A specialist maker of survey equipment needs a folding quadcopter that carries a laser scanner and a mapping camera. Its customers are small survey firms, which buy through dealers. One person drives to the site, unpacks, flies and packs up, without tools. Dealers repair the aircraft with hand tools and stocked spares, so a damaged arm or motor must come off alone.

The scanner weighs 1.05 kg and has a head of 103 mm diameter. It has four M4 threads on top, 24 x 21 mm apart, and two on its rear face, 104 mm apart. The camera weighs 0.37 kg and has a 63 mm lens and a 1/4-20 tripod thread. The scanner runs on 10 to 24 V, the camera on 7.4 V. Existing field chargers serve a 37 V pack, whose contacts must be dead whenever it is out. Flying is in dry weather only.

| Target or limit | Value |
|---|---|
| Made per year | 100 |
| Payload, with its carrier | 2.5 kg |
| Take-off mass, scanner and camera fitted | 8.8 kg at most |
| Flight time with scanner | 40 min |
| Mean power, nominal voltage | 850 W, 37 V |
| Peak thrust, each rotor | 73 N |
| Height on its feet | 430 mm at most |
| Folded airframe, loose items apart | 800 x 300 x 250 mm at most |
| Longest loose item | 800 mm |
| Scanner's clear view | 50° each side of straight down |
| Ground clearance under payload | 60 mm |
| Hard landing | 3 times its weight on one side |
| Push at a folded arm's end | 30 N |
| Wind, temperature | 12 m/s, -20 to +40 °C |
| Set-up by one person | 10 min |
| Dealer price without scanner and camera | 15,000 EUR, so 6,000 EUR to build |

The designer's answer:

**What 40 minutes asks of the rotors**

At 8.8 kg the rotors lift 86.3 N. Four 28 inch discs (711 mm) sweep 1.59 m², so the ideal hover power is 86.3^1.5 / √(2 × 1.225 × 1.59) = 406 W. The 850 W allowance then needs 48% overall efficiency. With 22 inch propellers the ideal is 517 W, which needs 61%. A 32 inch blade is 813 mm long and breaks the 800 mm limit. I take 28 inch, with motors 784 mm apart, which leaves 73 mm between discs.

Forty minutes at 850 W is 567 Wh. Ten 17 Ah lithium polymer cells in series give 629 Wh at 37 V.

**Direct drive**

A geared motor could be smaller, but adds a wearing stage to every arm. A flat 100 rpm/V outrunner drives each propeller directly. It is rated at 1.2 N m and peaks at 2.4 N m. Hover takes about 2.4 × 23.3/73 = 0.77 N m, taking 9.5 kg as the real mass. The peak draws 2.4/0.0955 = 25 A. I allow 28 A a motor, against 40 A controllers, and 112 A for all four, against a 120 A battery connector. Thrust leaves the shaft through a clip into the lower of two 6800 bearings. Its 73 N is small beside their static rating of roughly 0.8 kN.

**Four arms that fold past each other**

Plug-in arms would put twelve phase contacts in the user's hands. Hinged arms keep the wires whole. If all four hinges stood 40 mm from the centre, a rear arm folded forward would run into the front hinge. So the rear hinges stand at 116 mm, and the rear arms lie outside the front ones. The front motors then stop 5.5 mm apart.

The price is a short rear lever. The lock lies about 151 mm from the centre, so a peak thrust of 73 N loads the rear hinge with 73 × 403/35 = 840 N, and the front one with 265 N. Flanged bushes pass it to the 2 mm plates, whose bending there is to be tested.

A cross pin would lock an arm too, but 0.2 mm of play over the rear arm's 35 mm becomes 2.5 mm at the motor. A fluted nut with an 8° cone instead wedges two tongues of the frame onto a sleeve on the arm, and takes the play out. An O-ring resists loosening.

The arm is a 25 x 0.8 mm tube. Peak thrust stresses it to 73 × 385/357 = 79 MPa at the sleeve. At the front tubes' 7 mm antenna hole the nominal 41 MPa roughly triples, to about 125 MPa. Aluminium 7075-T6 yields near 500 MPa.

**Battery above, payload below**

A pack under the frame would leave the total height alone, but needs legs 66 mm taller, and the landing lever grows from 130 to 168 mm. So the pack slides in from the rear, on top of the frame, with avionics and satellite antenna above it under a canopy.

The rails leave 0.4 mm a side. A nylon pack 30 °C warmer than its rails grows by 154 × 0.0001 × 30 = 0.46 mm, or 0.23 mm a side. Two sprung latches hold it. An ejector pushes with 55 N and moves it 4 mm when both latches are pressed, so an unlatched pack shows itself. This relies on a connector that parts with about 25 N or less, which must be measured.

**Two rods instead of a screwdriver**

Screws or a dovetail would each join only one thing. Two 12 mm rods, 125 mm apart, pass through eyes on airframe, landing gear and payload carrier, and join all three. Rubber grommets grip them. Friction alone, at an estimated 63 N, could let a rod creep out and drop the payload. So a 3/16 inch (4.8 mm) ball lock pin, pushed in by hand, crosses each rod's free end outside the last eye. Its balls catch behind the rod until its button is pressed, and at 28 mm it is too long to follow the rod through the eye's 18 mm bore.

**A quiet, clear place for the scanner**

The scanner hangs from a plate, with the camera on a bracket behind it. Eight hollow rubber balls, rated 600 g each, carry the plate. Pins through four of them catch the payload if the rubber tears. Each motor also stands on four silicone dampers.

The scanner's axis is 146 mm up and the skids' axes 12 mm, so a 50° view needs skids at least 172 mm out. They stand at 226 mm, which also widens the stance.

**Landing on one skid**

Three times 9.5 kg is 280 N. Shared by one skid's two feet, it bends the 16 x 0.8 mm skid to 140 × 150/138 = 152 MPa. Two ribs under the gear plate carry the legs' moment and see 127 MPa. The rods see about 58 MPa.

**Materials and processes for 100 a year**

Carbon tube would weigh about 95 g a metre, against 170 g for aluminium. The cost aim decided this model for aluminium: plates are laser-cut, most are tumbled, and some are tapped directly, with no bonded inserts. The loss is mass, more than the limit allows, so this choice cannot stand.

Most fittings are milled or turned from 6061, but the arm nuts from 7075. Canopy, rails, dock and battery case are printed in nylon powder, which needs no tooling. Only the 1,600 dampers and 400 skid feet a year justify moulds, and those are simple compression moulds. Stators, magnet rings, propellers, cells, controllers, radio, receiver and connectors are bought.

**Wiring**

Phase wires run inside the arms, with a loop at the rear hinges and a plug near each motor, so a motor comes off without soldering. The main switch closes a loop through the battery connector's signal contacts. With the loop open, as it is whenever the pack is out, the pack's poles are dead. The existing chargers need a plug that closes it, which isn't in the model yet. Payload and avionics have separate fused supplies. The payload's 12 V suits the scanner, but a converter to the camera's 7.4 V must be added.

**Assembly and service**

The bottom plate takes eyes, posts and upright plates, then hinge pins and arms. The top plate closes it, already carrying rails and dock. Controllers and power board go in through a hatch, and come out the same way once payload, landing gear, battery and modem are off. Nuts and motor mounts follow, then battery, deck, bulkhead and canopy. Landing gear, payload, rods with their pins, and propellers go on last. Once its leads are unplugged and the landing gear is off, an arm comes free by its hinge pin, turned out from below.

**Check against the brief**

- Volume: met by the processes chosen, as 100 a year is only two a week.
- Payload 2.5 kg: met; the balls carry 4.8 kg.
- Take-off mass: missed. Frame and payload 3.84, arms 1.66, rotors 1.04 and battery 2.99 make 9.5 kg. Tubes and plates must become carbon and the cells lighter, until 0.73 kg is gone; how far each goes, and at what cost, has to be worked out, and the strength of carbon arms and the wear of carbon tongues in the nuts tested.
- Power: missed. At 9.5 kg it scales to about 950 W, and returns to 850 W only at 8.8 kg, provided the drives reach the 48% efficiency, which has to be measured. The 37 V is met.
- Flight time: missed. 629 Wh at 950 W is just under 40 minutes with the pack fully drained, and about 32 with a fifth kept in reserve. To keep that fifth at 850 W, the new cells must hold 567/0.8 = 709 Wh in less than today's 10 × 0.27 = 2.7 kg. Whether such cells also give the 131 A below has to be checked.
- Peak thrust: to be tested on a full pack, missed on an empty one. At 30 V the motor cannot pass 3,000 rpm, which gives under 54 N. As 73 N takes 3,500 rpm, the winding must give over 3,500/30 = 117 rpm/V; at 28 × 1.17 = 33 A or more a motor, and 131 A for all four, the 30 A motor plugs and the battery connector must grow too. Losses under load raise both winding and current further, so the 40 A controllers need checking as well.
- Height: not shown. The drawn 429.5 mm leaves 0.5 mm below the limit of 430, too little for a printed canopy on bonded legs. The canopy must come down by what their tolerances add up to.
- Folded size: met, 700 x 251 x 198 mm within 800 x 300 x 250.
- Longest loose item: met, 711 mm of the 800 allowed.
- Scanner's view: met, 57° for the 50° asked.
- Ground clearance: met, 73 mm under the lens, over the 60 needed.
- Hard landing: to be tested. Skids, ribs and rods hold in aluminium, but carbon ones, screws, bonded joints and printed fittings are unproven, and the balls briefly see 1.6 times their rating.
- Push on a folded arm: met in aluminium for an inward push, as 30 N puts 209 MPa in a side web that yields near 500; with a carbon web, and outward, up and down, it is to be tested.
- Wind and temperature: to be tested. A cold pack will shorten the flight.
- Set-up time: to be tested; every joint is made by hand.
- Cost: not costed; a priced parts list, with labour, must be set against the 6,000 EUR before release. Printed housings and bought stators serve it; carbon tubes and plates work against it.

The weak spot is the short rear hinge lever, and it stays open: the plates' bending under 840 N must be worked out, and the plates thickened there if they would yield. The mass, the cells, the motors' winding and plugs, the battery connector and the canopy's height must change, and the chargers' plug and the camera's converter must be added. The model that follows lacks these changes, and they hold up its release.

design.py (build123d, millimetres) builds the pieces and their assembly, and ends with product, the parts list, where each made piece names the folder of its shop programs. Its other words: bodies: what moves as one, the first standing still; joins: how the copies of a body hold; joints: a tree, each at 0 in the pose drawn; stops: copies that meet at the end of a range; followers: pushed along until they touch; springs: their two ends; cables: drawn only; order: each copy with the way it comes from, and how far; show: about six seconds of the product at work; yearly: how many are made in a year; spec: the ratings, loads, sizes and flows of such a product; drives: what moves each axis; tools: tool points with their payload; balances: it walks, flies, swims or balances. Part 1 of 4:

FILE: design.py
"""Folding survey quadcopter with a laser scanner and a mapping camera. The nose points to -y."""

import math
from bisect import bisect
from functools import cache
from itertools import accumulate

from build123d import *


SIDES = (1, -1)
ON_FLOOR = (Align.CENTER, Align.CENTER, Align.MIN)
M3_CLEAR, M4_CLEAR, CLINCH_HOLE, TAPPING_PILOT = 3.4, 4.5, 4.2, 2.3
SMALL_CLEAR, SMALL_PILOT = 2.4, 1.7  # for 2.2 mm tapping screws
DOWEL_D, DOWEL_L, DOWEL_SEAT, DOWEL_CLEAR = 2.5, 6, 2.48, 2.6  # ISO 2338
GLUE = 0.1  # play of a bonded seat, on its diameter

# ---- Layout
ARM_Z, MOTOR_PITCH = 283, 784
MOTOR_R = MOTOR_PITCH / math.sqrt(2)
FRONT_PIVOT_R, REAR_PIVOT_R = 40, 116
FRONT_FOLD, REAR_FOLD = 43, 135  # folded, the front motors stand 5 mm apart
ARM_NAMES = ("front left", "front right", "rear left", "rear right")
HEADINGS = (-45, -135, 45, 135)
PIVOT_RADII = (FRONT_PIVOT_R, FRONT_PIVOT_R, REAR_PIVOT_R, REAR_PIVOT_R)
SPINS = (-1, 1, 1, -1)  # 1: anticlockwise seen from above, on a right-hand thread
TUBE_D, TUBE_WALL = 25, 0.8
TUBE_BORE = TUBE_D - 2 * TUBE_WALL

# ---- Centre frame
PLATE_T, FRAME_GAP = 2, 32
FLOOR_Z, CEILING_Z = ARM_Z - FRAME_GAP / 2, ARM_Z + FRAME_GAP / 2
BELLY_Z, TOP_Z = FLOOR_Z - PLATE_T, CEILING_Z + PLATE_T
FRAME_NOSE_Y, FRAME_TAIL_Y, FRAME_SIDE_X = -144, 107, 104
CORNER_R, CORNER_HALF, TONGUE_R = 144.5, 17, 153.5  # the arm nut covers the tongues
BRACE_Y, BRACE_HALF, BRACE_TAB_X = -139, 25, 12
PANEL_Y, PANEL_HALF, PANEL_TAB_X = 103, 78, 45
WEB_Y, WEB_HALF, WEB_TAB_Y = -9, 35, 22
TAB_W, TAB_PLAY, TAB_LEAD = 10, 0.2, 0.6
POST_D, STOP_D, POST_TAP = 6, 9, 8
FRONT_STOP_S, REAR_STOP_S = 28, 19  # stop posts, along the open arm from its pivot
NOSE_POST_Y, TAIL_POST_Y = -133, 98
BUMPER_D, BUMPER_H, BUMPER_HOLE, FRONT_BUMPER_S, REAR_BUMPER_S = 10, 4, 4, 97, 138  # two pinch each folded tube, so far from its pivot
WAY_Y, WAY_SIZE = -115, (40, 22)  # through the top plate, for the battery leads and the harness
HATCH_HALF, HATCH_YS = 63.5, (-16, 92.5)  # with the battery out, power board and motor controllers lift out through it
SOCKET_X, SOCKET_Z, SOCKET_D, MCX_D, COAX_D = 42, 289, 12, 5, 6.35  # M12 power socket, M5 MCX antenna socket, 1/4-36 SMA sockets of the whips

# ---- Arm hinge and lock
PIVOT_D, PIVOT_PLAY, PIVOT_HEAD_D, PIVOT_HEAD_H, PIVOT_FLATS = 6, 0.04, 10, 2.5, 8
PIVOT_L = TOP_Z - BELLY_Z  # the pin runs through both plates; to change an arm, it is turned out from below by its flats
BUSH_D, BUSH_L, BUSH_FLANGE_D, BUSH_FLANGE_T, END_PLAY = 8, 8, 12, 1, 0.1
WASHER_D, WASHER_T = 9, 0.8  # ISO 7093 M3
ROOT_D, KNUCKLE_D, ROOT_BACK, ROOT_FRONT, ROOT_MOUTH, TUBE_BACK = 29, 32, 8, 32, 22, 6
ROOT_FLATS = FRAME_GAP - 2 * BUSH_FLANGE_T - END_PLAY
LOCK_THREAD, LOCK_PITCH, SLEEVE_R, SLEEVE_L = 30, 1.5, 148.5, 20.5  # M30 x 1.5
HEEL_D, HEEL_L = FRAME_GAP - 0.2, 5  # the sleeve's heel lies between the tongues, and the nut wedges them onto it
GROOVE_D, GROOVE_FROM, GROOVE_W, LOCK_CORD = 27, 7, 3, 2  # O-ring 27 x 2, which keeps the nut from shaking loose
NUT_R, NUT_L, NUT_D, NUT_GRIP_D = 147, 24, 43, 42.5
NUT_MOUTH_D, NUT_CONE, NUT_SKIRT_L, NUT_SEAT_D, NUT_SEAT_END = 39.4, 8, 9, 30.4, 13.5  # a cone of 8 degrees a side, then the O-ring's seat
FLUTES, FLUTE_D, FLUTE_L, FLUTE_DEPTH = 12, 10, 13, 0.7
FRONT_NUT_SLIDE, REAR_NUT_SLIDE = 45, 210
COLLAR_R, COLLAR_W, COLLAR_DROP = 352, 9, 20

# ---- Motor mount; heights above the arm's axis, lengths outward from the motor's axis
TUBE_END = 19
CLAMP_T, CLAMP_U, CLAMP_HALF, CLAMP_SCREW_V, CLAMP_SPLIT, CLAMP_EAR, STRAP_R = 6, 5.8, 18, 15.2, 0.3, 9, 14.2
MOUNT_Z, MOUNT_T, DAMPER_R, DAMPER_D, DAMPER_H, DAMPER_NECK = 18, 3, 28, 13, 4, 10.5
DAMPER_PIN_D, DAMPER_FLANGE_D, DAMPER_FLANGE_T, DAMPER_SQUEEZE = 5, 12, 1, 0.5
MOTOR_PLATE_T, MOTOR_SCREW_R = 4, 18
MOTOR_PLATE_Z = MOUNT_Z + MOUNT_T + DAMPER_H
MOTOR_Z = MOTOR_PLATE_Z + MOTOR_PLATE_T
TIP_OUT, TIP_IN, TIP_R, TIP_TOP, TIP_WALL, LENS_U = 38, 25.5, 16, 24, 1.6, 33
TIP_COLLAR_R, TIP_SCREW_U, TIP_SEAT = 14.3, 15, 14  # one screw from below holds the tip housing
JOINER_U, JOINER_D, JOINER_L = -30, 13, 12  # the motor's plug and its socket lie in the tube, in a foam sleeve that keeps them together and still

# ---- Motor; heights above its base
MOTOR_D, BASE_BOSS_D, BASE_BOSS_H, BASE_H = 87, 48, 4.5, 6
STATOR_BORE, STATOR_D, STATOR_Z, STATOR_H, SLOTS, POLES = 26, 79.2, 11, 8, 36, 42
VENT_R, VENT_D, VENTS = 32, 10, 6  # one of the vents passes the phase wires
SHAFT_D, BEARING_D, BEARING_W, BEARING_INNER_D = 10, 19, 5, 12.9  # bearing 6800
LOWER_BEARING_Z, UPPER_BEARING_Z, PRELOAD_GAP, SHOULDER_D = 0, 17, 0.7, 16
BASE_TOP = UPPER_BEARING_Z + BEARING_W
RING_Z, RING_TOP, RING_BORE = 6.8, 22.5, 84
BELL_UNDER, BELL_TOP, NECK_D, NECK_TOP, BELL_SEAT_D, GRUB_Z = 25.2, 27, 34, 33, 9, 30.2
CLIP_Z, CLIP_D, CLIP_T, SHAFT_FOOT, SHAFT_FLAT = -1.5, 8, 1, -3.5, 4  # E-clip DIN 6799 8
PROP_THREAD, PROP_PITCH, THREAD_FROM, SHAFT_TOP = 8, 1.25, 35, 45  # M8, right and left hand
HUB_D, HUB_H, SPIGOT_D, SPIGOT_H = 36, 13.5, 12, 4
PROP_T, PROP_SCREW_R, PROP_SCREWS, CAP_D = 6, 9.5, 6, 31
# Blade sections: radius, leading and trailing edge across it, their heights above the hub, thickness
BLADE = [(18, 17, -17, 3, 3, 5.8), (38, 17, -18, 4, 1, 6), (60, 17.5, -25, 6.5, -8, 6.5), (82, 18.5, -35, 8, -13, 6.5),
         (110, 20, -43, 9, -10.5, 6), (150, 20.5, -44, 9.5, -6.5, 5.5), (200, 20.5, -39, 9.5, -2.5, 4.5), (240, 19.5, -34, 9.5, 0.5, 4),
         (280, 18, -28, 10, 3, 3), (315, 16, -22, 10, 5.5, 2.5), (340, 13, -16, 10.5, 8.5, 2), (355.5, 1, -13, 12, 12, 1.2)]

# ---- Canopy; rows along y: place, sides, bottom (below the trim), top, fullness above and below, widest height
CANOPY = [(-163, -94, 94, 277, 408, (2.9, 2.8), 350), (-70, -96, 96, 270, 416, (3.2, 3.5), 352), (-20, -95.5, 95.5, 270, 423, (3.3, 4), 354),
          (30, -92.5, 92.5, 270, 427.5, (3.2, 4), 355), (78, -89, 89, 270, 429.5, (2.9, 4), 355), (112, -88.5, 88.5, 270, 429.5, (2.85, 4), 355)]
CANOPY_NOSE, CANOPY_WALL, CANOPY_RAKE = 60, 1.5, 12
CANOPY_TRIM = [(-170, TOP_Z + 0.3), (-85, TOP_Z + 0.3), (88, 338), (92, 375), (100, 399), (107, 416), (108, 435), (-170, 435)]
NOSE_SCREW, NOSE_SCREW_TURN, NOSE_BOSS_L = (54, -140, 307), 25, 7
SIDE_SCREW, SIDE_BOSS_L, SIDE_BOSS_OUT = (86, 80, 377), 2.5, 1.2  # sunk below the skin
BRACKET_HALF, BRACKET_DEPTH, BRACKET_H, BRACKET_SCREW_X = 13, 10, 11, 8

# ---- Avionics deck
DECK_POST_D, DECK_POST_L, DECK_T, DECK_BEND_R, DECK_FRONT_Y, DECK_HALF, FLANGE_HALF, FLANGE_H = 5, 65, 1.5, 1.5, -46, 86, 73, 12
DECK_Z = TOP_Z + WASHER_T + DECK_POST_L
DECK_POST_YS = (-22, REAR_PIVOT_R / math.sqrt(2))
BULKHEAD_Y, BULKHEAD_T, BULKHEAD_SCREW_XS, BULKHEAD_SCREW_Z = 88, 2, (-68, 0, 68), 374
SILL_SCREW_XS, SILL_SCREW_Z = (-62, -28, 28, 62), 371
SWITCH_X, SWITCH_Z, SWITCH_SCREW_X, SWITCH_BOSS_L = -38, 390, 7.5, 5.5
COMPASS_Z, COMPASS_SIZE = 414, (14, 14, 4)  # high on the bulkhead, away from the battery's current
LOUVRE_PITCH, LOUVRE_Z, LOUVRE_X = 3.6, 391.2, 27
LOUVRE_SPANS = [(74, 78.5), (69, 76.5), (64, 74), (58, 70), *[(LOUVRE_X, reach) for reach in (67, 63, 58, 51, 41)]]
BOARD_T, BOARD_R, STANDOFF_L, MAST_L, SPACER_L, GEL_D, GEL_L = 1.6, 2, 8, 25, 6, 8, 8
PILOT_AT, PILOT_SIZE, BOARD_INSET = (8, -14), (68, 56), 4
POWER_AT, POWER_SIZE = (0, 50), (68, 84)
RECEIVER_AT, RECEIVER_SIZE = (-57, 25), (44, 66)
PATCH_AT, PATCH_SCREW_R = (6, 50), 28
MODEM_AT, MODEM_SIZE, MODEM_SCREW_Y, MODEM_FOOT = (0, 58), (30, 44, 8), 16, (12, 97.5)
ESC_X, ESC_YS, ESC_SIZE, ESC_SCREW_Y = 49.5, (16, 66), (25, 44, 10), 15
ESC_PLUG_Y, ESC_PLUG_IN, ESC_PLUG_OUT = 19, 5, 7
# Where the leads meet the boards, from each board's middle
POWER_INLET, POWER_OUTLET_X, POWER_OUTLET_YS, POWER_LIGHT = (6, -32), 27, (24, 18, 12), (22.5, 32)  # an outlet: plus, minus, signal
POWER_HARNESS, POWER_MODEM, POWER_PAYLOAD, POWER_LINK = (0, -19), (0, 37), (-14, 35), (0, 29.5)
PILOT_HARNESS, PILOT_RECEIVER, PILOT_BATTERY, PILOT_SWITCH, PILOT_COMPASS = (0, -23), (-29, 0), (-29, -12), (-29, 11), (-19, 22)

# ---- Battery; its origin is the middle of its underside
PACK_Z, PACK_HALF, PACK_H, PACK_FRONT, PACK_REAR = 305, 77, 60, -101.5, 105
PACK_SIDE_T, PACK_SKIN, PACK_RIM, PACK_PANEL_T, PACK_EDGE_R = 2.5, 1.3, 1.2, 3, 4
PACK_RIB_Y, PACK_RIB_W, PACK_RIB_OUT = 38, 5, 2
PACK_WEB_T = 1.2  # between the two stacks of cells; it ties the floor to the roof
RUNNER_X, RUNNER_W, RUNNER_DROP, RUNNER_YS = 46, 2, 3, (-95, 60)  # upside down, the runners strike the bulkhead
PACK_FACE_Y, PACK_SCREW_X = PACK_FRONT + PACK_RIM, 30
CELL_SIZE, CELL_LAYERS, CELL_TAB_X, CELL_TAB_W, CELL_TAB_L = (73, 173, 10), 5, 18, 14, 4
PLUG_X, PLUG_SIZE, KEYPAD_X, KEYPAD_SIZE = 58, (14, 30), -14, (104, 16)
POLE_D, POLE_Y, POLE_L, PLUG_SCREW_Y, PLUG_BOSS_L, PLUG_DEPTH, EAR_T = 6, 8.5, 10, 20, 4, 12, 2.5
MONITOR_X, MONITOR_Y, MONITOR_SIZE = -12.5, -87, (120, 52)
MONITOR_POWER_Y, MONITOR_POWER_XS = 10, (-51, -1, 16, 40)  # cells' minus, pack's minus, cells' plus, pack's plus
MONITOR_BALANCE, MONITOR_KEYPAD, MONITOR_SENSORS, MONITOR_SIGNALS = (-14, -23), (41, -6), (-40, -20), (44, -14)
GUIDE_YS, GUIDE_FLARE, GUIDE_FLARE_L, GUIDE_SCREW_X, GUIDE_SCREW_YS = (-58, 104), 3, 10, 84, (-45, 22)
UPPER_GUIDE_L, UPPER_SCREW_Y, HEADROOM = 96, 36, 0.3
SIDE_PLAY = 0.4  # between the battery and each rail's lip; a warm battery still slides
LATCH_AT, LATCH_Z, LATCH_H, LATCH_BITE, LATCH_SWING = (85, 54), 321, 8, 1.7, 13
DOCK_Y, DOCK_T, DOCK_H, DOCK_SCREWS = -111, 4, 64, [(x, y) for x in (41, 72.5) for y in (-104.8, -111.8)]
DOCK_PILOT_L, POST_RECESS_D, PRINTED_WALL = 9, 10, 1.5  # a wall is left over the dock's screws and round the deck posts' washers
FLOAT_Y, FLOAT_BOSS_D, FLOAT_HOLE, FLOAT_LIP = 22, 6, 9, 1.5  # the socket floats on two rubber grommets
EJECTOR_X, EJECTOR_Z, EJECTOR_STROKE = 31, 314, 4  # it bears on the battery's panel at a case screw

# ---- Rods, landing gear
ROD_D, ROD_WALL, ROD_Y, ROD_Z, ROD_FROM, ROD_TO = 12, 1, 62.5, 243, -165, 168
FRAME_EYE_X, CRADLE_EYE_X, GEAR_EYE_X = 72, 83, 93.5
EYE_T, EYE_R, EYE_BORE, EYE_HALF, EYE_FOOT, EYE_SCREW_Y, EYE_TAP = 6, 11.5, 18, 15.5, 10, 12, 7.5
GROMMET_D, GROMMET_W = 21, 9.4
GROMMET_BORE, GROMMET_LIP_D, GROMMET_LIP_W, GROMMET_CREST_W = ROD_D + 0.3, ROD_D - 0.5, 1.2, 0.3
ROD_PIN_D, ROD_PIN_L, ROD_PIN_HEAD_D, ROD_PIN_HEAD_L = 4.76, 19, 12, 7
ROD_PIN_GRIP, ROD_PIN_BALLS = 12.7, 5.6  # from the head to the balls, and across them
ROD_PIN_X = -(GEAR_EYE_X + GROMMET_W / 2 + ROD_PIN_HEAD_D / 2 + 0.8)  # outside the last eye, where the rod isn't bent
GEAR_Z, GEAR_HALF_X, GEAR_HALF_Y, CATCH_X, CATCH_Y = 255, 124, 88, 120.5, 5.6
LONG_EYE, SHORT_EYE = BELLY_Z - ROD_Z, GEAR_Z - ROD_Z
RIB_T, RIB_H, RIB_HALF, RIB_WAIST, RIB_SCREW_XS, RIB_TAP = 6, 11, 108, 62, (-104, -76, 76, 104), 7.5
RIB_Y = (LOCK_THREAD + RIB_T) / 2  # the ribs lie against the legs' sockets
SKID_X, SKID_Z, SKID_D, SKID_WALL, SKID_L, SPLAY = 226, 12, 16, 0.8, 394, 30
LEG_L = (GEAR_Z - SKID_Z) / math.cos(math.radians(SPLAY))
LEG_X = SKID_X - LEG_L * math.sin(math.radians(SPLAY))
# along the leg, down from the gear plate
SOCKET_FLOOR, SOCKET_PIN, SOCKET_STUD, SOCKET_THREAD, SOCKET_END, SOCKET_BORE = 17, 21, 34, 42, 51, 24
SOCKET_SCREWS = [(x, s * 7) for x in (-3, 10) for s in SIDES]
PLUG_COLLAR, PLUG_END, LEG_NUT_D, LEG_NUT_FROM, LEG_NUT_TO = 54, 76, 34, 43, 57
TEE_H, TEE_L, TEE_D = 44, 76, 19.5
FOOT_D, FOOT_L, FOOT_WIDEST, FOOT_BORE, FOOT_BORE_L = 24, 27, 12.5, 15.4, 22

# ---- Payload
CRADLE_UPPER_T, CRADLE_LOWER_Z = 1.5, 204
CRADLE_UPPER_Z = ROD_Z - LONG_EYE - CRADLE_UPPER_T
CRADLE_HALF_X, CRADLE_HALF_Y, CRADLE_WAIST = 95, 127, 82
BALL_SPOTS, BALL_NECK, BALL_BORE, BALL_LIP = [(86, 118), (64, 108)], 9, 6, 1.5
DROP_PIN_D, DROP_HEAD_D, DROP_WASHER_T, DROP_PLAY = 4.5, 12, 1, 2.5  # pins through the inner balls catch the payload
SCAN_Z, SCAN_D, SCAN_NOSE, WINDOW_YS, BODY_YS = 146, 103, -112, (-82, -37), (-23, 14)
SCANNER_SCREWS = [(s * 12, y) for s in SIDES for y in (-15, 6)]
YOKE_T, YOKE_EAR = 3, (52, 146)
LENS_Y, LENS_D, CAMERA_Z, CAMERA_BACK_Y = 70, 63, 99, 104
CAMERA_FRAME_T, CAMERA_FRAME_R, CAMERA_ARM_W = 8, 42, 9
CAMERA_TAB_T, CAMERA_TAB_HALF, TRIPOD_Z, TAB_SCREW_X = 3, 10, 114, 5.5
BOX_AT, BOX_SIZE, BOX_SCREW_Y = (-62, 72), (28, 55, 29), 18


# ---------------------------------------------------------------- Helpers for shapes

def diagonal(r, v=0.0, rear=False):
    """The point r out along the left front or rear arm, v toward the aircraft's side."""
    return (r + v) / math.sqrt(2), (r - v) / math.sqrt(2) * (1 if rear else -1)


def mirrored(points):
    return [(s * x, y) for x, y in points for s in SIDES]


def quartered(points):
    return [(s * x, t * y) for x, y in points for t in (-1, 1) for s in SIDES]


def closed(half):
    """A whole outline from its half on +x."""
    return half + [(-x, y) for x, y in reversed(half) if x]


def corners(centre, size):
    return [(centre[0] + x, centre[1] + y) for x, y in quartered([(size[0] / 2 - BOARD_INSET, size[1] / 2 - BOARD_INSET)])]


def circle_of(radius, count, start=0):
    return [(radius * math.cos(a := math.radians(start + 360 * k / count)), radius * math.sin(a)) for k in range(count)]


def shape(points, radius=0.0, plane=Plane.XY):
    """A polygon with rounded corners."""
    area = sum(a[0] * b[1] - a[1] * b[0] for a, b in zip(points, points[1:] + points[:1]))
    with BuildSketch(plane) as sketch:
        Polygon(*(points if area > 0 else points[::-1]), align=None)
        if radius:
            fillet(sketch.vertices(), radius)
    return sketch.sketch


def turned(outline):
    """The half section (radius, height) of a turned piece."""
    return shape(outline, plane=Plane.XZ)


def ring_outline(outer, inner, length, chamfer=0.3):
    a, b, c = outer / 2, inner / 2, chamfer
    return [(b, c), (b + c, 0), (a - c, 0), (a, c), (a, length - c), (a - c, length), (b + c, length), (b, length - c)]


def blind(point, way, diameter, depth):
    """The cylinder that cuts a blind hole that enters at point."""
    return Solid.make_cylinder(diameter / 2, depth, Plane(point, z_dir=way))


def section(x, y0, y1, z0, z1, n, mid):
    """An outline across X, widest at height mid; n says how full it is above and below (2: an ellipse)."""
    y, half, edges = (y0 + y1) / 2, (y1 - y0) / 2, []
    for high, power in zip((z1 - mid, z0 - mid), n):
        turns = [k * math.pi / 400 for k in range(401)]
        rise = [abs(math.sin(t)) ** (2 / power) if 0 < k < 400 else 0 for k, t in enumerate(turns)]
        fine = [Vector(x, y + half * math.copysign(abs(math.cos(t)) ** (2 / power), math.cos(t)), mid + high * r) for t, r in zip(turns, rise)]
        run = [0, *accumulate((b - a).length for a, b in zip(fine, fine[1:]))]
        spots = [(bisect(run, s := run[-1] * k / 12) - 1, s) for k in range(1, 12)]
        points = [fine[0], *(fine[i] + (fine[i + 1] - fine[i]) * ((s - run[i]) / (run[i + 1] - run[i])) for i, s in spots), fine[-1]]
        ways = [Vector(0, 0, way * high).normalized() * (run[-1] / 12) for way in (1, -1)]
        edges.append(Edge.make_spline(points, ways, parameters=list(range(13)), scale=False))
    return Wire(edges)


def even(rows, count=24):
    """Rows at even steps, on curves that pass through the given ones and never overshoot them."""
    flat = [(*r[:5], *r[5], r[6]) for r in rows]
    steps = [math.hypot(b[0] - a[0], max(abs(v - u) for u, v in zip(a[1:5], b[1:5]))) for a, b in zip(flat, flat[1:])]
    rates = [[(v - u) / h for u, v in zip(a, b)] for a, b, h in zip(flat, flat[1:], steps)]
    slopes = [rates[0], *([2 * p * q / (p + q) if p * q > 0 else 0 for p, q in zip(a, b)] for a, b in zip(rates, rates[1:])), rates[-1]]
    out = []
    for i in range(count):
        s, k = i * sum(steps) / (count - 1), 0
        while k < len(steps) - 1 and s > steps[k]:
            s, k = s - steps[k], k + 1
        t, h = s / steps[k], steps[k]
        r = [(1 + 2 * t) * (1 - t) ** 2 * a + t * (1 - t) ** 2 * h * p + t * t * (3 - 2 * t) * b + t * t * (t - 1) * h * q
             for a, b, p, q in zip(flat[k], flat[k + 1], slopes[k], slopes[k + 1])]
        out.append((*r[:5], (r[5], r[6]), r[7]))
    return out


LENGTHWISE = Plane((0, 0, 0), x_dir=(0, 1, 0), z_dir=(0, 0, 1))


def canopy_sections(wall=0.0):
    """Sections through the canopy's outside, or through the room a wall inside it; a dome closes the nose."""
    rows = [(x, y0 + wall, y1 - wall, z0 + wall, z1 - wall, n, mid) for x, y0, y1, z0, z1, n, mid in CANOPY]
    x, y0, y1, z0, z1, n, mid = rows[0]
    nose = [(x + wall + (CANOPY_NOSE - wall) * (1 - math.sqrt(1 - f * f)), y0 * f, y1 * f, mid + (z0 - mid) * f, mid + (z1 - mid) * f, n, mid)
            for f in (0.06, 0.2, 0.3, 0.4, 0.5, 0.6, 0.7, 0.8, 0.87, 0.93, 0.97, 0.99, 1)]
    return [Face(LENGTHWISE * section(*row)) for row in even(nose + rows[1:])]


def aerofoil(r, lead, trail, lead_z, trail_z, thick):
    """A blade's section at radius r: a rounded bar at the root, a cambered wing further out."""
    wing, sides = min(1, (r - BLADE[0][0]) / 50), []
    for side in SIDES:
        points = []
        for k in range(9):
            angle = k * math.pi / 8
            s = (1 - math.cos(angle)) / 2
            half = thick / 2 * round(math.sin(angle), 9) ** (0.45 + 0.55 * wing) * (1 + 0.5 * wing * math.cos(angle))
            camber = 0.16 * wing * (lead - trail) * s * (1 - s)
            points.append(Vector(r, lead + (trail - lead) * s, lead_z + (trail_z - lead_z) * s + camber + side * half))
        sides.append(Edge.make_spline(points, parameters=list(range(9))))
    return Face(Wire(sides))


# ---------------------------------------------------------------- Hole patterns that two pieces share

STOP_OFFSET = (ROOT_D + STOP_D) / 2 + 0.02
FRONT_PIVOT, REAR_PIVOT = diagonal(FRONT_PIVOT_R), diagonal(REAR_PIVOT_R, rear=True)
PIVOTS = mirrored([FRONT_PIVOT, REAR_PIVOT])
STOP_POSTS = mirrored([diagonal(FRONT_PIVOT_R + FRONT_STOP_S, STOP_OFFSET), diagonal(REAR_PIVOT_R + REAR_STOP_S, -STOP_OFFSET, True)])
POSTS = [(0, NOSE_POST_Y), (0, TAIL_POST_Y)]
WEB_X = REAR_PIVOT[0] - (TUBE_D + PLATE_T) / 2 - 0.02  # the folded rear tube lies against the web
DECK_POSTS = mirrored([(REAR_PIVOT[0], y) for y in DECK_POST_YS])
ESC_SPOTS = mirrored([(ESC_X, y) for y in ESC_YS])
ESC_SCREWS = [(x, y + s * ESC_SCREW_Y) for x, y in ESC_SPOTS for s in SIDES]
MODEM_SCREWS = [(MODEM_AT[0], MODEM_AT[1] + s * MODEM_SCREW_Y) for s in SIDES]
MODEM_FEET = mirrored([MODEM_FOOT])
TOP_TAPS = DECK_POSTS[:2] + MODEM_FEET
FRONT_SPREAD = math.radians(45 - FRONT_FOLD)  # of a folded front arm, from straight ahead
BUMPERS = mirrored([(FRONT_PIVOT[0] + FRONT_BUMPER_S * math.sin(FRONT_SPREAD), FRONT_PIVOT[1] - FRONT_BUMPER_S * math.cos(FRONT_SPREAD)),
                    (REAR_PIVOT[0], REAR_PIVOT[1] - REAR_BUMPER_S)])
UPPER_GUIDE_Y = sum(DECK_POST_YS) / 2
UPPER_SCREWS = mirrored([(REAR_PIVOT[0], UPPER_GUIDE_Y + s * UPPER_SCREW_Y) for s in SIDES])
GUIDE_SCREWS = mirrored([(GUIDE_SCREW_X, y) for y in GUIDE_SCREW_YS])
PATCH_SCREWS = [(PATCH_AT[0] + x, PATCH_AT[1] + y) for x, y in circle_of(PATCH_SCREW_R, 3, 90)]
POWER_SCREWS, PILOT_SCREWS, RECEIVER_SCREWS = corners(POWER_AT, POWER_SIZE), corners(PILOT_AT, PILOT_SIZE), corners(RECEIVER_AT, RECEIVER_SIZE)
RIB_SCREWS = [(x, s * RIB_Y) for s in SIDES for x in RIB_SCREW_XS]
LEG_SCREWS = [(s * (LEG_X + x), s * y) for s in SIDES for x, y in SOCKET_SCREWS]
BOX_SCREWS = [(BOX_AT[0], BOX_AT[1] + s * BOX_SCREW_Y) for s in SIDES]
CLAMP_SCREWS = quartered([(CLAMP_U, CLAMP_SCREW_V)])
DAMPER_SPOTS, MOTOR_SCREWS = circle_of(DAMPER_R, 4, 45), circle_of(MOTOR_SCREW_R, 4)
MOTOR_DOWEL = circle_of(19, 1, 22.5)[0]  # the motor goes on one way only, with a vent over the tip housing
PROP_HOLES = circle_of(PROP_SCREW_R, PROP_SCREWS)
# A canopy screw's place: z points out along the screw
NOSE_SEATS = [Plane((s * NOSE_SCREW[0], *NOSE_SCREW[1:]), z_dir=Vector(0, -1, 0).rotate(Axis.Z, s * NOSE_SCREW_TURN)) for s in SIDES]
SIDE_SEATS = [Plane((s * SIDE_SCREW[0], *SIDE_SCREW[1:]), z_dir=(s, 0, 0)) for s in SIDES]
BRACKETS = [Pos(s * NOSE_SCREW[0], NOSE_SCREW[1], TOP_Z) * Rot(0, 0, s * NOSE_SCREW_TURN) * Pos(0, NOSE_BOSS_L) for s in SIDES]
BRACKET_SCREWS = [tuple((place * Pos(s * BRACKET_SCREW_X, BRACKET_DEPTH / 2)).position)[:2] for place in BRACKETS for s in SIDES]


def eye_screws(x):
    return [(a, b + s * EYE_SCREW_Y) for a, b in quartered([(x, ROD_Y)]) for s in SIDES]


# ---------------------------------------------------------------- Centre frame

def skirt_r(depth):
    """The radius of the arm nut's cone, so far in from its mouth."""
    return NUT_MOUTH_D / 2 - depth * math.tan(math.radians(NUT_CONE))


def frame_blank():
    """What both centre plates share: outline, tongues, slots for the upright plates, holes for posts, pivots and bumpers."""
    def corner(rear):
        # A tongue tapers, so that its outer edges bear in the nut's cone near both ends
        near, far = NUT_R + 1, TONGUE_R - 1
        wide, narrow = (math.sqrt(skirt_r(r - NUT_R) ** 2 - (PIVOT_L / 2) ** 2) for r in (near, far))
        side = [(CORNER_R, CORNER_HALF), *[(r, wide + (narrow - wide) * (r - near) / (far - near)) for r in (CORNER_R, TONGUE_R)]]
        return [diagonal(r, v, rear) for r, v in [(r, -v) for r, v in side] + side[::-1]]

    half = corner(False) + [(FRAME_SIDE_X, -60), (FRAME_SIDE_X, 60)] + corner(True)[::-1] + [(78, 114), (71, FRAME_TAIL_Y)]
    with BuildSketch() as blank:
        with BuildLine():
            sides = Polyline(*closed(half))
            ThreePointArc(sides @ 1, (0, FRAME_NOSE_Y), sides @ 0)
        make_face()
        fillet(blank.vertices(), 0.8)
        with Locations(*mirrored([(BRACE_TAB_X, BRACE_Y), (PANEL_TAB_X, PANEL_Y)])):
            Rectangle(TAB_W + TAB_PLAY, PLATE_T + TAB_PLAY, mode=Mode.SUBTRACT)
        with Locations(*mirrored([(WEB_X, WEB_Y + s * WEB_TAB_Y) for s in SIDES])):
            Rectangle(PLATE_T + TAB_PLAY, TAB_W + TAB_PLAY, mode=Mode.SUBTRACT)
        for spots, diameter in ((POSTS, M3_CLEAR), (STOP_POSTS, M4_CLEAR), (PIVOTS, PIVOT_D), (BUMPERS, BUMPER_HOLE)):
            with Locations(*spots):
                Circle(diameter / 2, mode=Mode.SUBTRACT)
    return blank.sketch


def both_sides(windows):
    return [[(s * x, y) for x, y in window] for window in windows for s in SIDES]


def make_bottom_plate():
    windows = both_sides([[(9, -52), (32, -52), (66, -90), (62, -112), (9, -120)], [(77, -38), (96, -48), (96, 48), (77, 38)]])
    windows += [closed([(14, -40), (14, -14), (22, -4)])]  # the floor is closed under the power board
    windows += [[(x + a, y + b) for a, b in closed([(9, -10), (9, 10)])] for x, y in ESC_SPOTS]  # air for the motor controllers
    with BuildPart() as plate:
        extrude(frame_blank(), PLATE_T)
        for window in windows:
            extrude(shape(window, 4), PLATE_T, mode=Mode.SUBTRACT)
        with Locations(*eye_screws(FRAME_EYE_X), *ESC_SCREWS, *POWER_SCREWS):
            Hole(M3_CLEAR / 2)
    return plate.part


def make_top_plate():
    windows = both_sides([[(9, -52), (32, -52), (66, -86), (62, -98), (9, -98)]]) + [closed([(HATCH_HALF, y) for y in HATCH_YS])]
    with BuildPart() as plate:
        extrude(frame_blank(), PLATE_T)
        for window in windows:
            extrude(shape(window, 4), PLATE_T, mode=Mode.SUBTRACT)
        with BuildSketch():
            with Locations((0, WAY_Y)):
                SlotOverall(*WAY_SIZE)
        extrude(amount=PLATE_T, mode=Mode.SUBTRACT)
        with Locations(*GUIDE_SCREWS, *DOCK_SCREWS, *BRACKET_SCREWS):
            Hole(M3_CLEAR / 2)
        with Locations(*TOP_TAPS):
            Hole(3 / 2)
    return plate.part


def make_modem_bracket():
    # It reaches over the hatch from its rear edge, and a notch clears the tail post's screw
    (x, y), tip = MODEM_FOOT, MODEM_AT[1] - MODEM_SCREW_Y - 5
    with BuildPart() as bracket:
        extrude(shape(closed([(5, tip), (6, y - 13), (x + 5, y - 6), (x + 5, y + 5), (4, y + 5), (4, TAIL_POST_Y - 4)]), 1.5), PLATE_T)
        with Locations(*MODEM_SCREWS, *MODEM_FEET):
            Hole(M3_CLEAR / 2)
    return bracket.part


def make_window_grommet():
    with BuildPart() as grommet:
        for grow, low, height in ((3, -1.2, 1.2), (0, 0, PLATE_T), (3, PLATE_T, 1.2)):
            with BuildSketch(Plane.XY.offset(low)):
                SlotOverall(*(size + grow for size in WAY_SIZE))
                SlotOverall(*(size - 2.4 for size in WAY_SIZE), mode=Mode.SUBTRACT)
            extrude(amount=height)
    return grommet.part


def upright_blank(half, tab_x):
    """A plate that stands between the centre plates, with two tabs into each."""
    with BuildSketch() as blank:
        Rectangle(2 * half, FRAME_GAP)
        with Locations(*mirrored([(tab_x, 0)])):
            Rectangle(TAB_W, FRAME_GAP + 2 * PLATE_T)
        chamfer([v for v in blank.vertices() if abs(v.Y) > FRAME_GAP / 2 + 1], TAB_LEAD)
    return blank.sketch


def make_nose_brace():
    """Its hollows stop the folded front arms, by the heels of their sleeves."""
    waist = FRONT_PIVOT[0] + (FRONT_PIVOT[1] - BRACE_Y - PLATE_T / 2) * math.tan(FRONT_SPREAD) - HEEL_D / 2 - 0.03
    with BuildPart() as brace:
        extrude(upright_blank(BRACE_HALF, BRACE_TAB_X), PLATE_T / 2, both=True)
        with Locations(*mirrored([(waist + FRAME_GAP / 2, 0)])):
            Cylinder(FRAME_GAP / 2, PLATE_T, mode=Mode.SUBTRACT)
        for s in SIDES:
            extrude(shape([(0, s * 2.5), (4.5, s * 13), (-4.5, s * 13)], 1), PLATE_T, both=True, mode=Mode.SUBTRACT)
    return brace.part


def make_rear_panel():
    with BuildPart() as panel:
        extrude(upright_blank(PANEL_HALF, PANEL_TAB_X), PLATE_T / 2, both=True)
        with Locations(*mirrored([(PANEL_HALF + 16, 0)])):
            Cylinder(20, PLATE_T, mode=Mode.SUBTRACT)
        with Locations((-SOCKET_X, SOCKET_Z - ARM_Z)):
            Hole(SOCKET_D / 2 + 0.1)
        with Locations((SOCKET_X, SOCKET_Z - ARM_Z)):
            Hole(MCX_D / 2 + 0.125)
    return panel.part


def make_side_web():
    with BuildPart() as web:
        extrude(upright_blank(WEB_HALF, WEB_TAB_Y), PLATE_T / 2, both=True)
        with BuildSketch():
            with GridLocations(31, 0, 2, 1):  # air for the motor controllers
                SlotOverall(26, 18)
        extrude(amount=PLATE_T, both=True, mode=Mode.SUBTRACT)
    return web.part


def post_outline(diameter, length):
    r = diameter / 2
    return [(0, 0), (r - 0.3, 0), (r, 0.3), (r, length - 0.3), (r - 0.3, length), (0, length)]


def tapped_post(diameter, length, thread):
    with BuildPart() as post:
        revolve(turned(post_outline(diameter, length)), Axis.Z)
        add([blind((0, 0, 0), (0, 0, 1), thread, POST_TAP), blind((0, 0, length), (0, 0, -1), thread, POST_TAP)], mode=Mode.SUBTRACT)
    return post.part


def make_frame_post():
    return tapped_post(POST_D, FRAME_GAP, 3)


def make_stop_post():
    return tapped_post(STOP_D, FRAME_GAP, 4)


def pivot_outline(d):
    r, head = d / 2, PIVOT_HEAD_D / 2
    return [(0, -PIVOT_HEAD_H), (head - 0.3, -PIVOT_HEAD_H), (head, 0.3 - PIVOT_HEAD_H), (head, 0), (r, 0), (r, PIVOT_L - 0.5), (r - 0.5, PIVOT_L), (0, PIVOT_L)]


def make_pivot_pin():
    with BuildPart() as pin:
        revolve(turned(pivot_outline(PIVOT_D - PIVOT_PLAY)), Axis.Z)
        Box(PIVOT_FLATS, PIVOT_HEAD_D, 2 * PIVOT_L, mode=Mode.INTERSECT)
        add(blind((0, 0, PIVOT_L), (0, 0, -1), 3, POST_TAP), mode=Mode.SUBTRACT)
    return pin.part


def make_pivot_bush():
    """Its flange stands on z = 0."""
    a, b, c, low = PIVOT_D / 2, BUSH_D / 2, BUSH_FLANGE_D / 2, BUSH_FLANGE_T - BUSH_L
    with BuildPart() as bush:
        revolve(turned([(a, low + 0.3), (a + 0.3, low), (b - 0.3, low), (b, low + 0.5), (b, 0), (c, 0), (c, BUSH_FLANGE_T), (a + 0.5, BUSH_FLANGE_T), (a, BUSH_FLANGE_T - 0.5)]), Axis.Z)
    return bush.part


def make_arm_bumper():
    """It stands on z = 0, and is buttoned through the plate below."""
    r, stem = BUMPER_D / 2, BUMPER_HOLE / 2
    with BuildPart() as bumper:
        revolve(turned([(0, -PLATE_T - 1.5), (stem - 0.5, -PLATE_T - 1.5), (stem + 0.8, -PLATE_T), (stem, -PLATE_T), (stem, 0), (r, 0), (r, BUMPER_H - 1), (r - 1, BUMPER_H), (0, BUMPER_H)]), Axis.Z)
    return bumper.part


def plain_ring(outer, inner, length):
    with BuildPart() as ring:
        Cylinder(outer / 2, length, align=ON_FLOOR)
        Hole(inner / 2)
    return ring.part


# ---------------------------------------------------------------- Arms; z runs outward along the arm, x down

ROOT_OUTLINE = [(ROOT_MOUTH / 2, -ROOT_BACK + 0.6), (ROOT_MOUTH / 2 + 0.6, -ROOT_BACK), (KNUCKLE_D / 2 - 0.8, -ROOT_BACK), (KNUCKLE_D / 2, -ROOT_BACK + 0.8),
                (KNUCKLE_D / 2, ROOT_BACK - 1), (ROOT_D / 2, ROOT_BACK + 0.5), (ROOT_D / 2, ROOT_FRONT - 0.8), (ROOT_D / 2 - 0.8, ROOT_FRONT),
                ((TUBE_D + GLUE) / 2 + 0.4, ROOT_FRONT), ((TUBE_D + GLUE) / 2, ROOT_FRONT - 0.4), ((TUBE_D + GLUE) / 2, -TUBE_BACK), (ROOT_MOUTH / 2, -TUBE_BACK)]


def make_arm_root():
    """Two flanged bushes are pressed through its knuckle; they reach into the tube's holes, and so clock it."""
    with BuildPart() as root:
        revolve(turned(ROOT_OUTLINE), Axis.Z)
        Box(ROOT_FLATS, 2 * KNUCKLE_D, 4 * ROOT_FRONT, mode=Mode.INTERSECT)
        with Locations(Plane.YZ):
            Hole(BUSH_D / 2)
    return root.part


def arm_tube_length(pivot_r):
    return MOTOR_R + TUBE_END - pivot_r


TUBE_PIVOT_HOLE, TUBE_COAX_HOLE = BUSH_D + 0.1, 7


def wall_holes(pivot_r, antenna):
    """Through one wall of a tube: side (1 is below), place, diameter. For the mount's dowel, the tip's screw and the whip's lead."""
    motor = MOTOR_R - pivot_r
    return [(-1, motor + CLAMP_U, DOWEL_CLEAR), (1, motor + TIP_SCREW_U, SMALL_CLEAR)] + [(1, COLLAR_R - pivot_r, TUBE_COAX_HOLE)] * antenna


def arm_tube(pivot_r, antenna):
    with BuildPart() as tube:
        with Locations((0, 0, -TUBE_BACK)):
            Cylinder(TUBE_D / 2, TUBE_BACK + arm_tube_length(pivot_r), align=ON_FLOOR)
        Hole(TUBE_BORE / 2)
        with Locations(Plane.YZ):
            Hole(TUBE_PIVOT_HOLE / 2)
        add([blind((0, 0, z), (side, 0, 0), diameter, TUBE_D) for side, z, diameter in wall_holes(pivot_r, antenna)], mode=Mode.SUBTRACT)
    return tube.part


def make_front_tube():
    return arm_tube(FRONT_PIVOT_R, True)


def make_rear_tube():
    return arm_tube(REAR_PIVOT_R, False)


SLEEVE_OUTLINE = [((TUBE_D + GLUE) / 2, 0), (HEEL_D / 2 - 0.4, 0), (HEEL_D / 2, 0.4), (HEEL_D / 2, HEEL_L - 0.4), (HEEL_D / 2 - 0.4, HEEL_L), (LOCK_THREAD / 2, HEEL_L),
                  (LOCK_THREAD / 2, GROOVE_FROM), (GROOVE_D / 2, GROOVE_FROM), (GROOVE_D / 2, GROOVE_FROM + GROOVE_W), (LOCK_THREAD / 2, GROOVE_FROM + GROOVE_W),
                  (LOCK_THREAD / 2, SLEEVE_L - 1), (LOCK_THREAD / 2 - 1, SLEEVE_L), ((TUBE_D + GLUE) / 2 + 0.4, SLEEVE_L), ((TUBE_D + GLUE) / 2, SLEEVE_L - 0.4)]


def make_lock_sleeve():
    with BuildPart() as sleeve:
        revolve(turned(SLEEVE_OUTLINE), Axis.Z)
    return sleeve.part


def make_lock_ring():
    with BuildPart() as ring:
        Torus((GROOVE_D + LOCK_CORD) / 2, LOCK_CORD / 2)
    return ring.part


NUT_OUTLINE = [(skirt_r(0.3), 0.3), (NUT_MOUTH_D / 2 + 0.3, 0), (NUT_GRIP_D / 2 - 0.3, 0), (NUT_GRIP_D / 2, 0.3), (NUT_GRIP_D / 2, FLUTE_L + 1),
               (NUT_D / 2, FLUTE_L + 1.5), (NUT_D / 2, NUT_L - 4), (NUT_D / 2 - 1.2, NUT_L - 1.5), (NUT_D / 2 - 3.5, NUT_L), (LOCK_THREAD / 2, NUT_L),
               (LOCK_THREAD / 2, NUT_SEAT_END), (NUT_SEAT_D / 2, NUT_SEAT_END), (NUT_SEAT_D / 2, NUT_SKIRT_L + 1), (NUT_SEAT_D / 2 + 0.5, NUT_SKIRT_L), (skirt_r(NUT_SKIRT_L), NUT_SKIRT_L)]
FLUTE_R = (NUT_GRIP_D + FLUTE_D) / 2 - FLUTE_DEPTH


def make_arm_nut():
    """Its cone wedges on the two tongues. From first touch it has 2.5 mm to draw up, which closes them on the heel and takes up their wear."""
    with BuildPart() as nut:
        revolve(turned(NUT_OUTLINE), Axis.Z)
        with PolarLocations(FLUTE_R, FLUTES, 180 / FLUTES):
            Cylinder(FLUTE_D / 2, FLUTE_L, align=ON_FLOOR, mode=Mode.SUBTRACT)
    return nut.part


def make_antenna_collar():
    with BuildPart() as collar:
        Cylinder(TUBE_D / 2 + 2, COLLAR_W)
        with BuildSketch(Plane.YZ):
            RectangleRounded(12, 12, 2)
        extrude(amount=COLLAR_DROP)
        Hole(TUBE_D / 2 + 0.15)
        add(blind((0, 0, 0), (1, 0, 0), COAX_D + 0.35, COLLAR_DROP), mode=Mode.SUBTRACT)
    return collar.part


# ---------------------------------------------------------------- Motor mounts

def make_clamp_saddle():
    """A dowel in the outer saddle enters the tube, and sets the motor upright."""
    with BuildPart() as saddle:
        extrude(shape(closed([(CLAMP_HALF, CLAMP_SPLIT), (CLAMP_HALF, MOUNT_Z)])), CLAMP_T / 2, both=True)
        Hole(TUBE_D / 2)
        add([blind((s * CLAMP_SCREW_V, MOUNT_Z, 0), (0, -1, 0), 2.7, MOUNT_Z) for s in SIDES], mode=Mode.SUBTRACT)
        add(blind((0, MOUNT_Z, 0), (0, -1, 0), DOWEL_SEAT, MOUNT_Z), mode=Mode.SUBTRACT)
    return saddle.part


def make_clamp_cap():
    with BuildPart() as cap:
        with BuildSketch() as outline:
            Circle(STRAP_R)
            Rectangle(2 * CLAMP_HALF, 2 * CLAMP_EAR)
            fillet([v for v in outline.vertices() if abs(v.X) < STRAP_R], 2.5)
            split(bisect_by=Plane.XZ.offset(CLAMP_SPLIT))
        extrude(amount=CLAMP_T / 2, both=True)
        Hole(TUBE_D / 2)
        add([blind((s * CLAMP_SCREW_V, 0, 0), (0, -1, 0), 2.7, STRAP_R) for s in SIDES], mode=Mode.SUBTRACT)
    return cap.part


def cross_blank(arm_w, lobe_d):
    """Four arms out to the dampers."""
    with BuildSketch() as cross:
        for angle in (45, -45):
            Rectangle(2 * DAMPER_R, arm_w, rotation=angle)
        with Locations(*DAMPER_SPOTS):
            Circle(lobe_d / 2)
    return cross.sketch


def make_damper_plate():
    with BuildPart() as plate:
        extrude(cross_blank(11, DAMPER_D + 2), MOUNT_T)
        Box(2 * CLAMP_U + CLAMP_T + 1, 2 * CLAMP_HALF + 2, MOUNT_T, align=ON_FLOOR)
        with Locations(*DAMPER_SPOTS):
            Hole(DAMPER_NECK / 2)
        with Locations(*CLAMP_SCREWS):
            Hole(2.5 / 2)
        Hole(5)
    return plate.part


def make_motor_plate():
    with BuildPart() as plate:
        extrude(cross_blank(10, DAMPER_D), MOTOR_PLATE_T)
        Cylinder(BASE_BOSS_D / 2 - 0.5, MOTOR_PLATE_T, align=ON_FLOOR)
        with Locations(*DAMPER_SPOTS):
            Hole(3 / 2)
        with Locations(*MOTOR_SCREWS):
            Hole(M4_CLEAR / 2)
        with Locations(MOTOR_DOWEL):
            Hole(DOWEL_CLEAR / 2)
        Hole(11)
    return plate.part


def make_motor_damper():
    """A silicone grommet, as moulded; its groove sits in the damper plate, and its pin squeezes both flanges."""
    a, b, c, h = DAMPER_PIN_D / 2, DAMPER_NECK / 2, DAMPER_D / 2, DAMPER_H + DAMPER_SQUEEZE
    with BuildPart() as damper:
        revolve(turned([(a, -h), (c, -h), (c, 0), (b, 0), (b, MOUNT_T), (c, MOUNT_T), (c, MOUNT_T + h), (a, MOUNT_T + h)]), Axis.Z)
        rims = damper.edges().filter_by(GeomType.CIRCLE).group_by(SortBy.RADIUS)[-1].sort_by(Axis.Z)
        fillet([rims[0], rims[-1]], 1.5)
    return damper.part


DAMPER_PIN_L = DAMPER_FLANGE_T + 2 * DAMPER_H + MOUNT_T

DAMPER_PIN_OUTLINE = [(1.6, 0), (DAMPER_FLANGE_D / 2, 0), (DAMPER_FLANGE_D / 2, DAMPER_FLANGE_T), (DAMPER_PIN_D / 2, DAMPER_FLANGE_T),
                      (DAMPER_PIN_D / 2, DAMPER_PIN_L - 0.3), (DAMPER_PIN_D / 2 - 0.3, DAMPER_PIN_L), (1.6, DAMPER_PIN_L)]


def make_damper_pin():
    with BuildPart() as pin:
        revolve(turned(DAMPER_PIN_OUTLINE), Axis.Z)
    return pin.part


@cache
def tip_body(wall=0.0):
    """The elbow at the arm's end, or the room in it: its side, end and plan outlines, and a chimney up to the motor."""
    out, r, top = TIP_OUT - wall, TIP_R - wall, MOTOR_Z + BASE_BOSS_H - 1 + 2 * wall
    with BuildPart() as elbow:
        with BuildSketch(Plane.XZ):
            with BuildLine():
                edge = Polyline((out, 3), (out, TIP_TOP), (TIP_IN + wall, TIP_TOP), (TIP_IN + wall, r), (TUBE_END + wall, r), (TUBE_END + wall, -r), (TUBE_END + 2, -r))
                EllipticalCenterArc((TUBE_END + 2, 3), out - TUBE_END - 2, r + 3, start_angle=270, arc_size=90)
            make_face()
        extrude(amount=TIP_R, both=True)
        with BuildSketch(Plane.YZ):
            Circle(r)
            Polygon((-r + 1, 4), (r - 1, 4), (11 - wall, TIP_TOP), (wall - 11, TIP_TOP), align=None)
        extrude(amount=TIP_OUT, mode=Mode.INTERSECT)
        extrude(shape([(0, -r - 1), (24, -r - 1), (out + 0.1, wall - 9), (out + 0.1, 9 - wall), (24, r + 1), (0, r + 1)]), TIP_TOP + 1, both=True, mode=Mode.INTERSECT)
        for z, centre, long, wide in ((TIP_TOP - 1, 31.6, 11, 17), (top, 33, 15.5, 22)):
            with BuildSketch(Plane.XY.offset(z)):
                with Locations((centre, 0)):
                    RectangleRounded(long - 2 * wall, wide - 2 * wall, 3 - wall)
        loft()
    return elbow.part


def lens_window(play=0.0):
    return Solid.make_box(10, 14 + 2 * play, 16 + 2 * play, Plane((LENS_U - play, -7 - play, -9 - play)))


def make_tip_housing():
    ribs = [(x + dx, TIP_COLLAR_R + out) for x in (11, 13.6, 16.2) for dx, out in ((0, 0), (0.6, 1.1), (1.4, 1.1), (2, 0))]
    with BuildPart() as housing:
        add(tip_body())
        revolve(shape([(11, 0), *ribs, (TUBE_END + 1, TIP_COLLAR_R), (TUBE_END + 1, 0)]), Axis.X)
        add([tip_body(TIP_WALL), lens_window(0.1)], mode=Mode.SUBTRACT)
        add([blind((TUBE_END, 0, 0), (-1, 0, 0), TUBE_D + 0.3, 10), blind((TUBE_END, 0, 0), (1, 0, 0), TUBE_BORE - 0.4, 3)], mode=Mode.SUBTRACT)
        for start, radius in ((TIP_SCREW_U - 3.5, TUBE_BORE / 2 - 0.15), (TUBE_END + 0.2, TIP_R - 1)):  # a tongue in the tube takes the screw
            with BuildSketch(Plane.YZ.offset(start)):
                Circle(radius)
                with Locations((0, -7)):
                    Rectangle(6, TIP_R, align=(Align.CENTER, Align.MAX), mode=Mode.INTERSECT)
            extrude(amount=TUBE_END + 3 - start)
        seat = (TIP_SCREW_U, 0, -TIP_SEAT)
        add([blind(seat, (0, 0, -1), 4.8, 3), blind(seat, (0, 0, 1), SMALL_CLEAR, 2), blind(seat, (0, 0, 1), SMALL_PILOT, 10)], mode=Mode.SUBTRACT)
    return housing.part


def make_joiner(male):
    """Half of the motor's connector: three poles and two for the light. A key lets the halves mate one way only."""
    with BuildPart() as half:
        Cylinder(JOINER_D / 2, JOINER_L, align=ON_FLOOR)
        with BuildSketch():
            Circle(JOINER_D / 2 - 1)
            split(bisect_by=Plane.XZ.offset(2.5 - JOINER_D / 2))
        extrude(amount=-6 if male else 6, mode=Mode.ADD if male else Mode.SUBTRACT)
    return half.part


def make_lens():
    with BuildPart() as lens:
        add(tip_body())
        add(lens_window(), mode=Mode.INTERSECT)
    return lens.part


def make_light():
    with BuildPart() as light:
        Box(2, 9, 8, align=(Align.MAX, Align.CENTER, Align.CENTER))
    return light.part


# ---------------------------------------------------------------- Motors and propellers

BONDED_SEAT_R, FREE_SEAT_R = (BEARING_D + 0.03) / 2, (BEARING_D + 0.02) / 2  # the lower bearing is set in retaining compound, the upper floats on its wave washer
BASE_OUTLINE = [(BONDED_SEAT_R, 0.4), (BEARING_D / 2 + 0.4, 0), (BASE_BOSS_D / 2, 0), (BASE_BOSS_D / 2, BASE_BOSS_H), (MOTOR_D / 2 - 1.2, BASE_BOSS_H),
                (MOTOR_D / 2 - 0.5, BASE_BOSS_H + 0.7), (MOTOR_D / 2 - 0.5, BASE_H), (STATOR_BORE / 2 + 1.5, BASE_H), (STATOR_BORE / 2 + 1.5, STATOR_Z),
                (STATOR_BORE / 2 - 0.02, STATOR_Z), (STATOR_BORE / 2 - 0.02, BASE_TOP - 0.5), (STATOR_BORE / 2 - 0.52, BASE_TOP),
                (BEARING_D / 2 + 0.4, BASE_TOP), (FREE_SEAT_R, BASE_TOP - 0.4), (FREE_SEAT_R, UPPER_BEARING_Z - PRELOAD_GAP),
                (SHOULDER_D / 2, UPPER_BEARING_Z - PRELOAD_GAP), (SHOULDER_D / 2, LOWER_BEARING_Z + BEARING_W), (BONDED_SEAT_R, LOWER_BEARING_Z + BEARING_W)]
BASE_HOLE_D, BASE_HOLES = 7, circle_of(19, 4, 45)  # for lightness


def make_motor_base():
    with BuildPart() as base:
        revolve(turned(BASE_OUTLINE), Axis.Z)
        with Locations(*MOTOR_SCREWS):
            Hole(4 / 2)
        with PolarLocations(VENT_R, VENTS):
            Hole(VENT_D / 2)
        with Locations(*BASE_HOLES):
            Hole(BASE_HOLE_D / 2)
        with Locations(MOTOR_DOWEL):
            Hole(DOWEL_SEAT / 2)
    return base.part


YOKE_R, COIL_RS = 28, (29, 37.8)


def make_stator():
    with BuildPart() as stator:
        with BuildSketch():
            Circle(YOKE_R)
            Circle(YOKE_R - 3, mode=Mode.SUBTRACT)
            Circle(STATOR_BORE / 2 + 2.5)
            with PolarLocations(20, 6, 30):
                Rectangle(12, 3)
            Circle(STATOR_BORE / 2, mode=Mode.SUBTRACT)
            with PolarLocations(0, SLOTS):
                Polygon((YOKE_R - 1, -1.1), (38.2, -1.1), (38.6, -2.6), (STATOR_D / 2 - 0.1, -2.6), (STATOR_D / 2 - 0.1, 2.6), (38.6, 2.6), (38.2, 1.1), (YOKE_R - 1, 1.1), align=None)
        extrude(amount=STATOR_H)
    return stator.part


def make_winding():
    """One coil round each tooth, joined by the ring of their links."""
    with BuildPart() as winding:
        with BuildSketch(Plane.XY.offset(-2.5)):
            with PolarLocations(0, SLOTS):
                Polygon((COIL_RS[0], -2.2), (COIL_RS[1], -2.9), (COIL_RS[1], 2.9), (COIL_RS[0], 2.2), align=None)
        extrude(amount=STATOR_H + 5)
        with BuildSketch():
            with PolarLocations(33, SLOTS):
                Rectangle(12, 2.2)
        extrude(amount=STATOR_H, mode=Mode.SUBTRACT)
        revolve(turned([(30, -3.2), (34, -3.2), (34, -2), (30, -2)]), Axis.Z)
    return winding.part


def make_magnet_ring():
    with BuildPart() as ring:
        revolve(turned([(RING_BORE / 2, RING_Z), (MOTOR_D / 2, RING_Z), (MOTOR_D / 2, RING_TOP), (RING_BORE / 2, RING_TOP)]), Axis.Z)
        with BuildSketch(Plane.XY.offset(STATOR_Z - 0.5)):
            with PolarLocations(RING_BORE / 2 - 0.8, POLES):
                Rectangle(2.2, 4.8)
        extrude(amount=STATOR_H + 1)
    return ring.part


BELL_OUTLINE = [(BELL_SEAT_D / 2, BELL_UNDER), (RING_BORE / 2 - 1.5, BELL_UNDER), (RING_BORE / 2 - 1.5, RING_TOP - 2), ((RING_BORE - 0.05) / 2, RING_TOP - 2),
                ((RING_BORE - 0.05) / 2, RING_TOP), (MOTOR_D / 2, RING_TOP), (MOTOR_D / 2, BELL_TOP - 1.2), (MOTOR_D / 2 - 1, BELL_TOP - 0.3),
                (NECK_D / 2, BELL_TOP + 0.5), (NECK_D / 2, NECK_TOP), (BELL_SEAT_D / 2, NECK_TOP)]


def make_bell():
    with BuildPart() as bell:
        revolve(turned(BELL_OUTLINE), Axis.Z)
        add(blind((0, 0, GRUB_Z), (1, 0, 0), 3, NECK_D / 2 + 0.2), mode=Mode.SUBTRACT)
    return bell.part


SEAT_TOP, RELIEF_D = NECK_TOP - 0.5, 6.3
SHAFT_OUTLINE = [(0, SHAFT_FOOT), (SHAFT_D / 2 - 0.4, SHAFT_FOOT), (SHAFT_D / 2, SHAFT_FOOT + 0.4), (SHAFT_D / 2, CLIP_Z), (CLIP_D / 2, CLIP_Z),
                 (CLIP_D / 2, CLIP_Z + CLIP_T + 0.05), (SHAFT_D / 2, CLIP_Z + CLIP_T + 0.05), (SHAFT_D / 2, BASE_TOP), (6, BASE_TOP), (6, BELL_UNDER),
                 (BELL_SEAT_D / 2 - 0.01, BELL_UNDER), (BELL_SEAT_D / 2 - 0.01, SEAT_TOP), (RELIEF_D / 2, SEAT_TOP), (RELIEF_D / 2, THREAD_FROM),
                 (PROP_THREAD / 2, THREAD_FROM), (PROP_THREAD / 2, SHAFT_TOP - 0.9), (PROP_THREAD / 2 - 0.9, SHAFT_TOP), (0, SHAFT_TOP)]
FLAT_FROM, SHAFT_BORE, SHAFT_BORE_L = GRUB_Z - 2.7, 5.5, 26


def motor_shaft():
    with BuildPart() as shaft:
        revolve(turned(SHAFT_OUTLINE), Axis.Z)
        add(blind((0, 0, SHAFT_FOOT), (0, 0, 1), SHAFT_BORE, SHAFT_BORE_L), mode=Mode.SUBTRACT)
        with Locations((SHAFT_FLAT, 0, FLAT_FROM)):  # for the grub screw
            Box(2, SHAFT_D, SEAT_TOP - FLAT_FROM, align=(Align.MIN, Align.CENTER, Align.MIN), mode=Mode.SUBTRACT)
    return shaft.part


def make_right_shaft():
    return motor_shaft()


def make_left_shaft():
    return motor_shaft()


HUB_OUTLINE = [(PROP_THREAD / 2, 0), (HUB_D / 2 - 0.6, 0), (HUB_D / 2, 0.6), (HUB_D / 2, HUB_H - 0.6), (HUB_D / 2 - 0.6, HUB_H), (SPIGOT_D / 2 - 0.03, HUB_H),
               (SPIGOT_D / 2 - 0.03, HUB_H + SPIGOT_H - 0.4), (SPIGOT_D / 2 - 0.43, HUB_H + SPIGOT_H), (PROP_THREAD / 2, HUB_H + SPIGOT_H)]
HUB_TAP, HUB_POCKET_D, HUB_POCKET_DEPTH, HUB_POCKETS = 8, 7, 10.5, circle_of(13, PROP_SCREWS, 180 / PROP_SCREWS)  # lightened from below


def prop_hub():
    with BuildPart() as hub:
        revolve(turned(HUB_OUTLINE), Axis.Z)
        add([blind((x, y, HUB_H), (0, 0, -1), 3, HUB_TAP) for x, y in PROP_HOLES], mode=Mode.SUBTRACT)
        add([blind((x, y, 0), (0, 0, 1), HUB_POCKET_D, HUB_POCKET_DEPTH) for x, y in HUB_POCKETS], mode=Mode.SUBTRACT)
    return hub.part


def make_right_hub():
    return prop_hub()


def make_left_hub():
    return prop_hub()
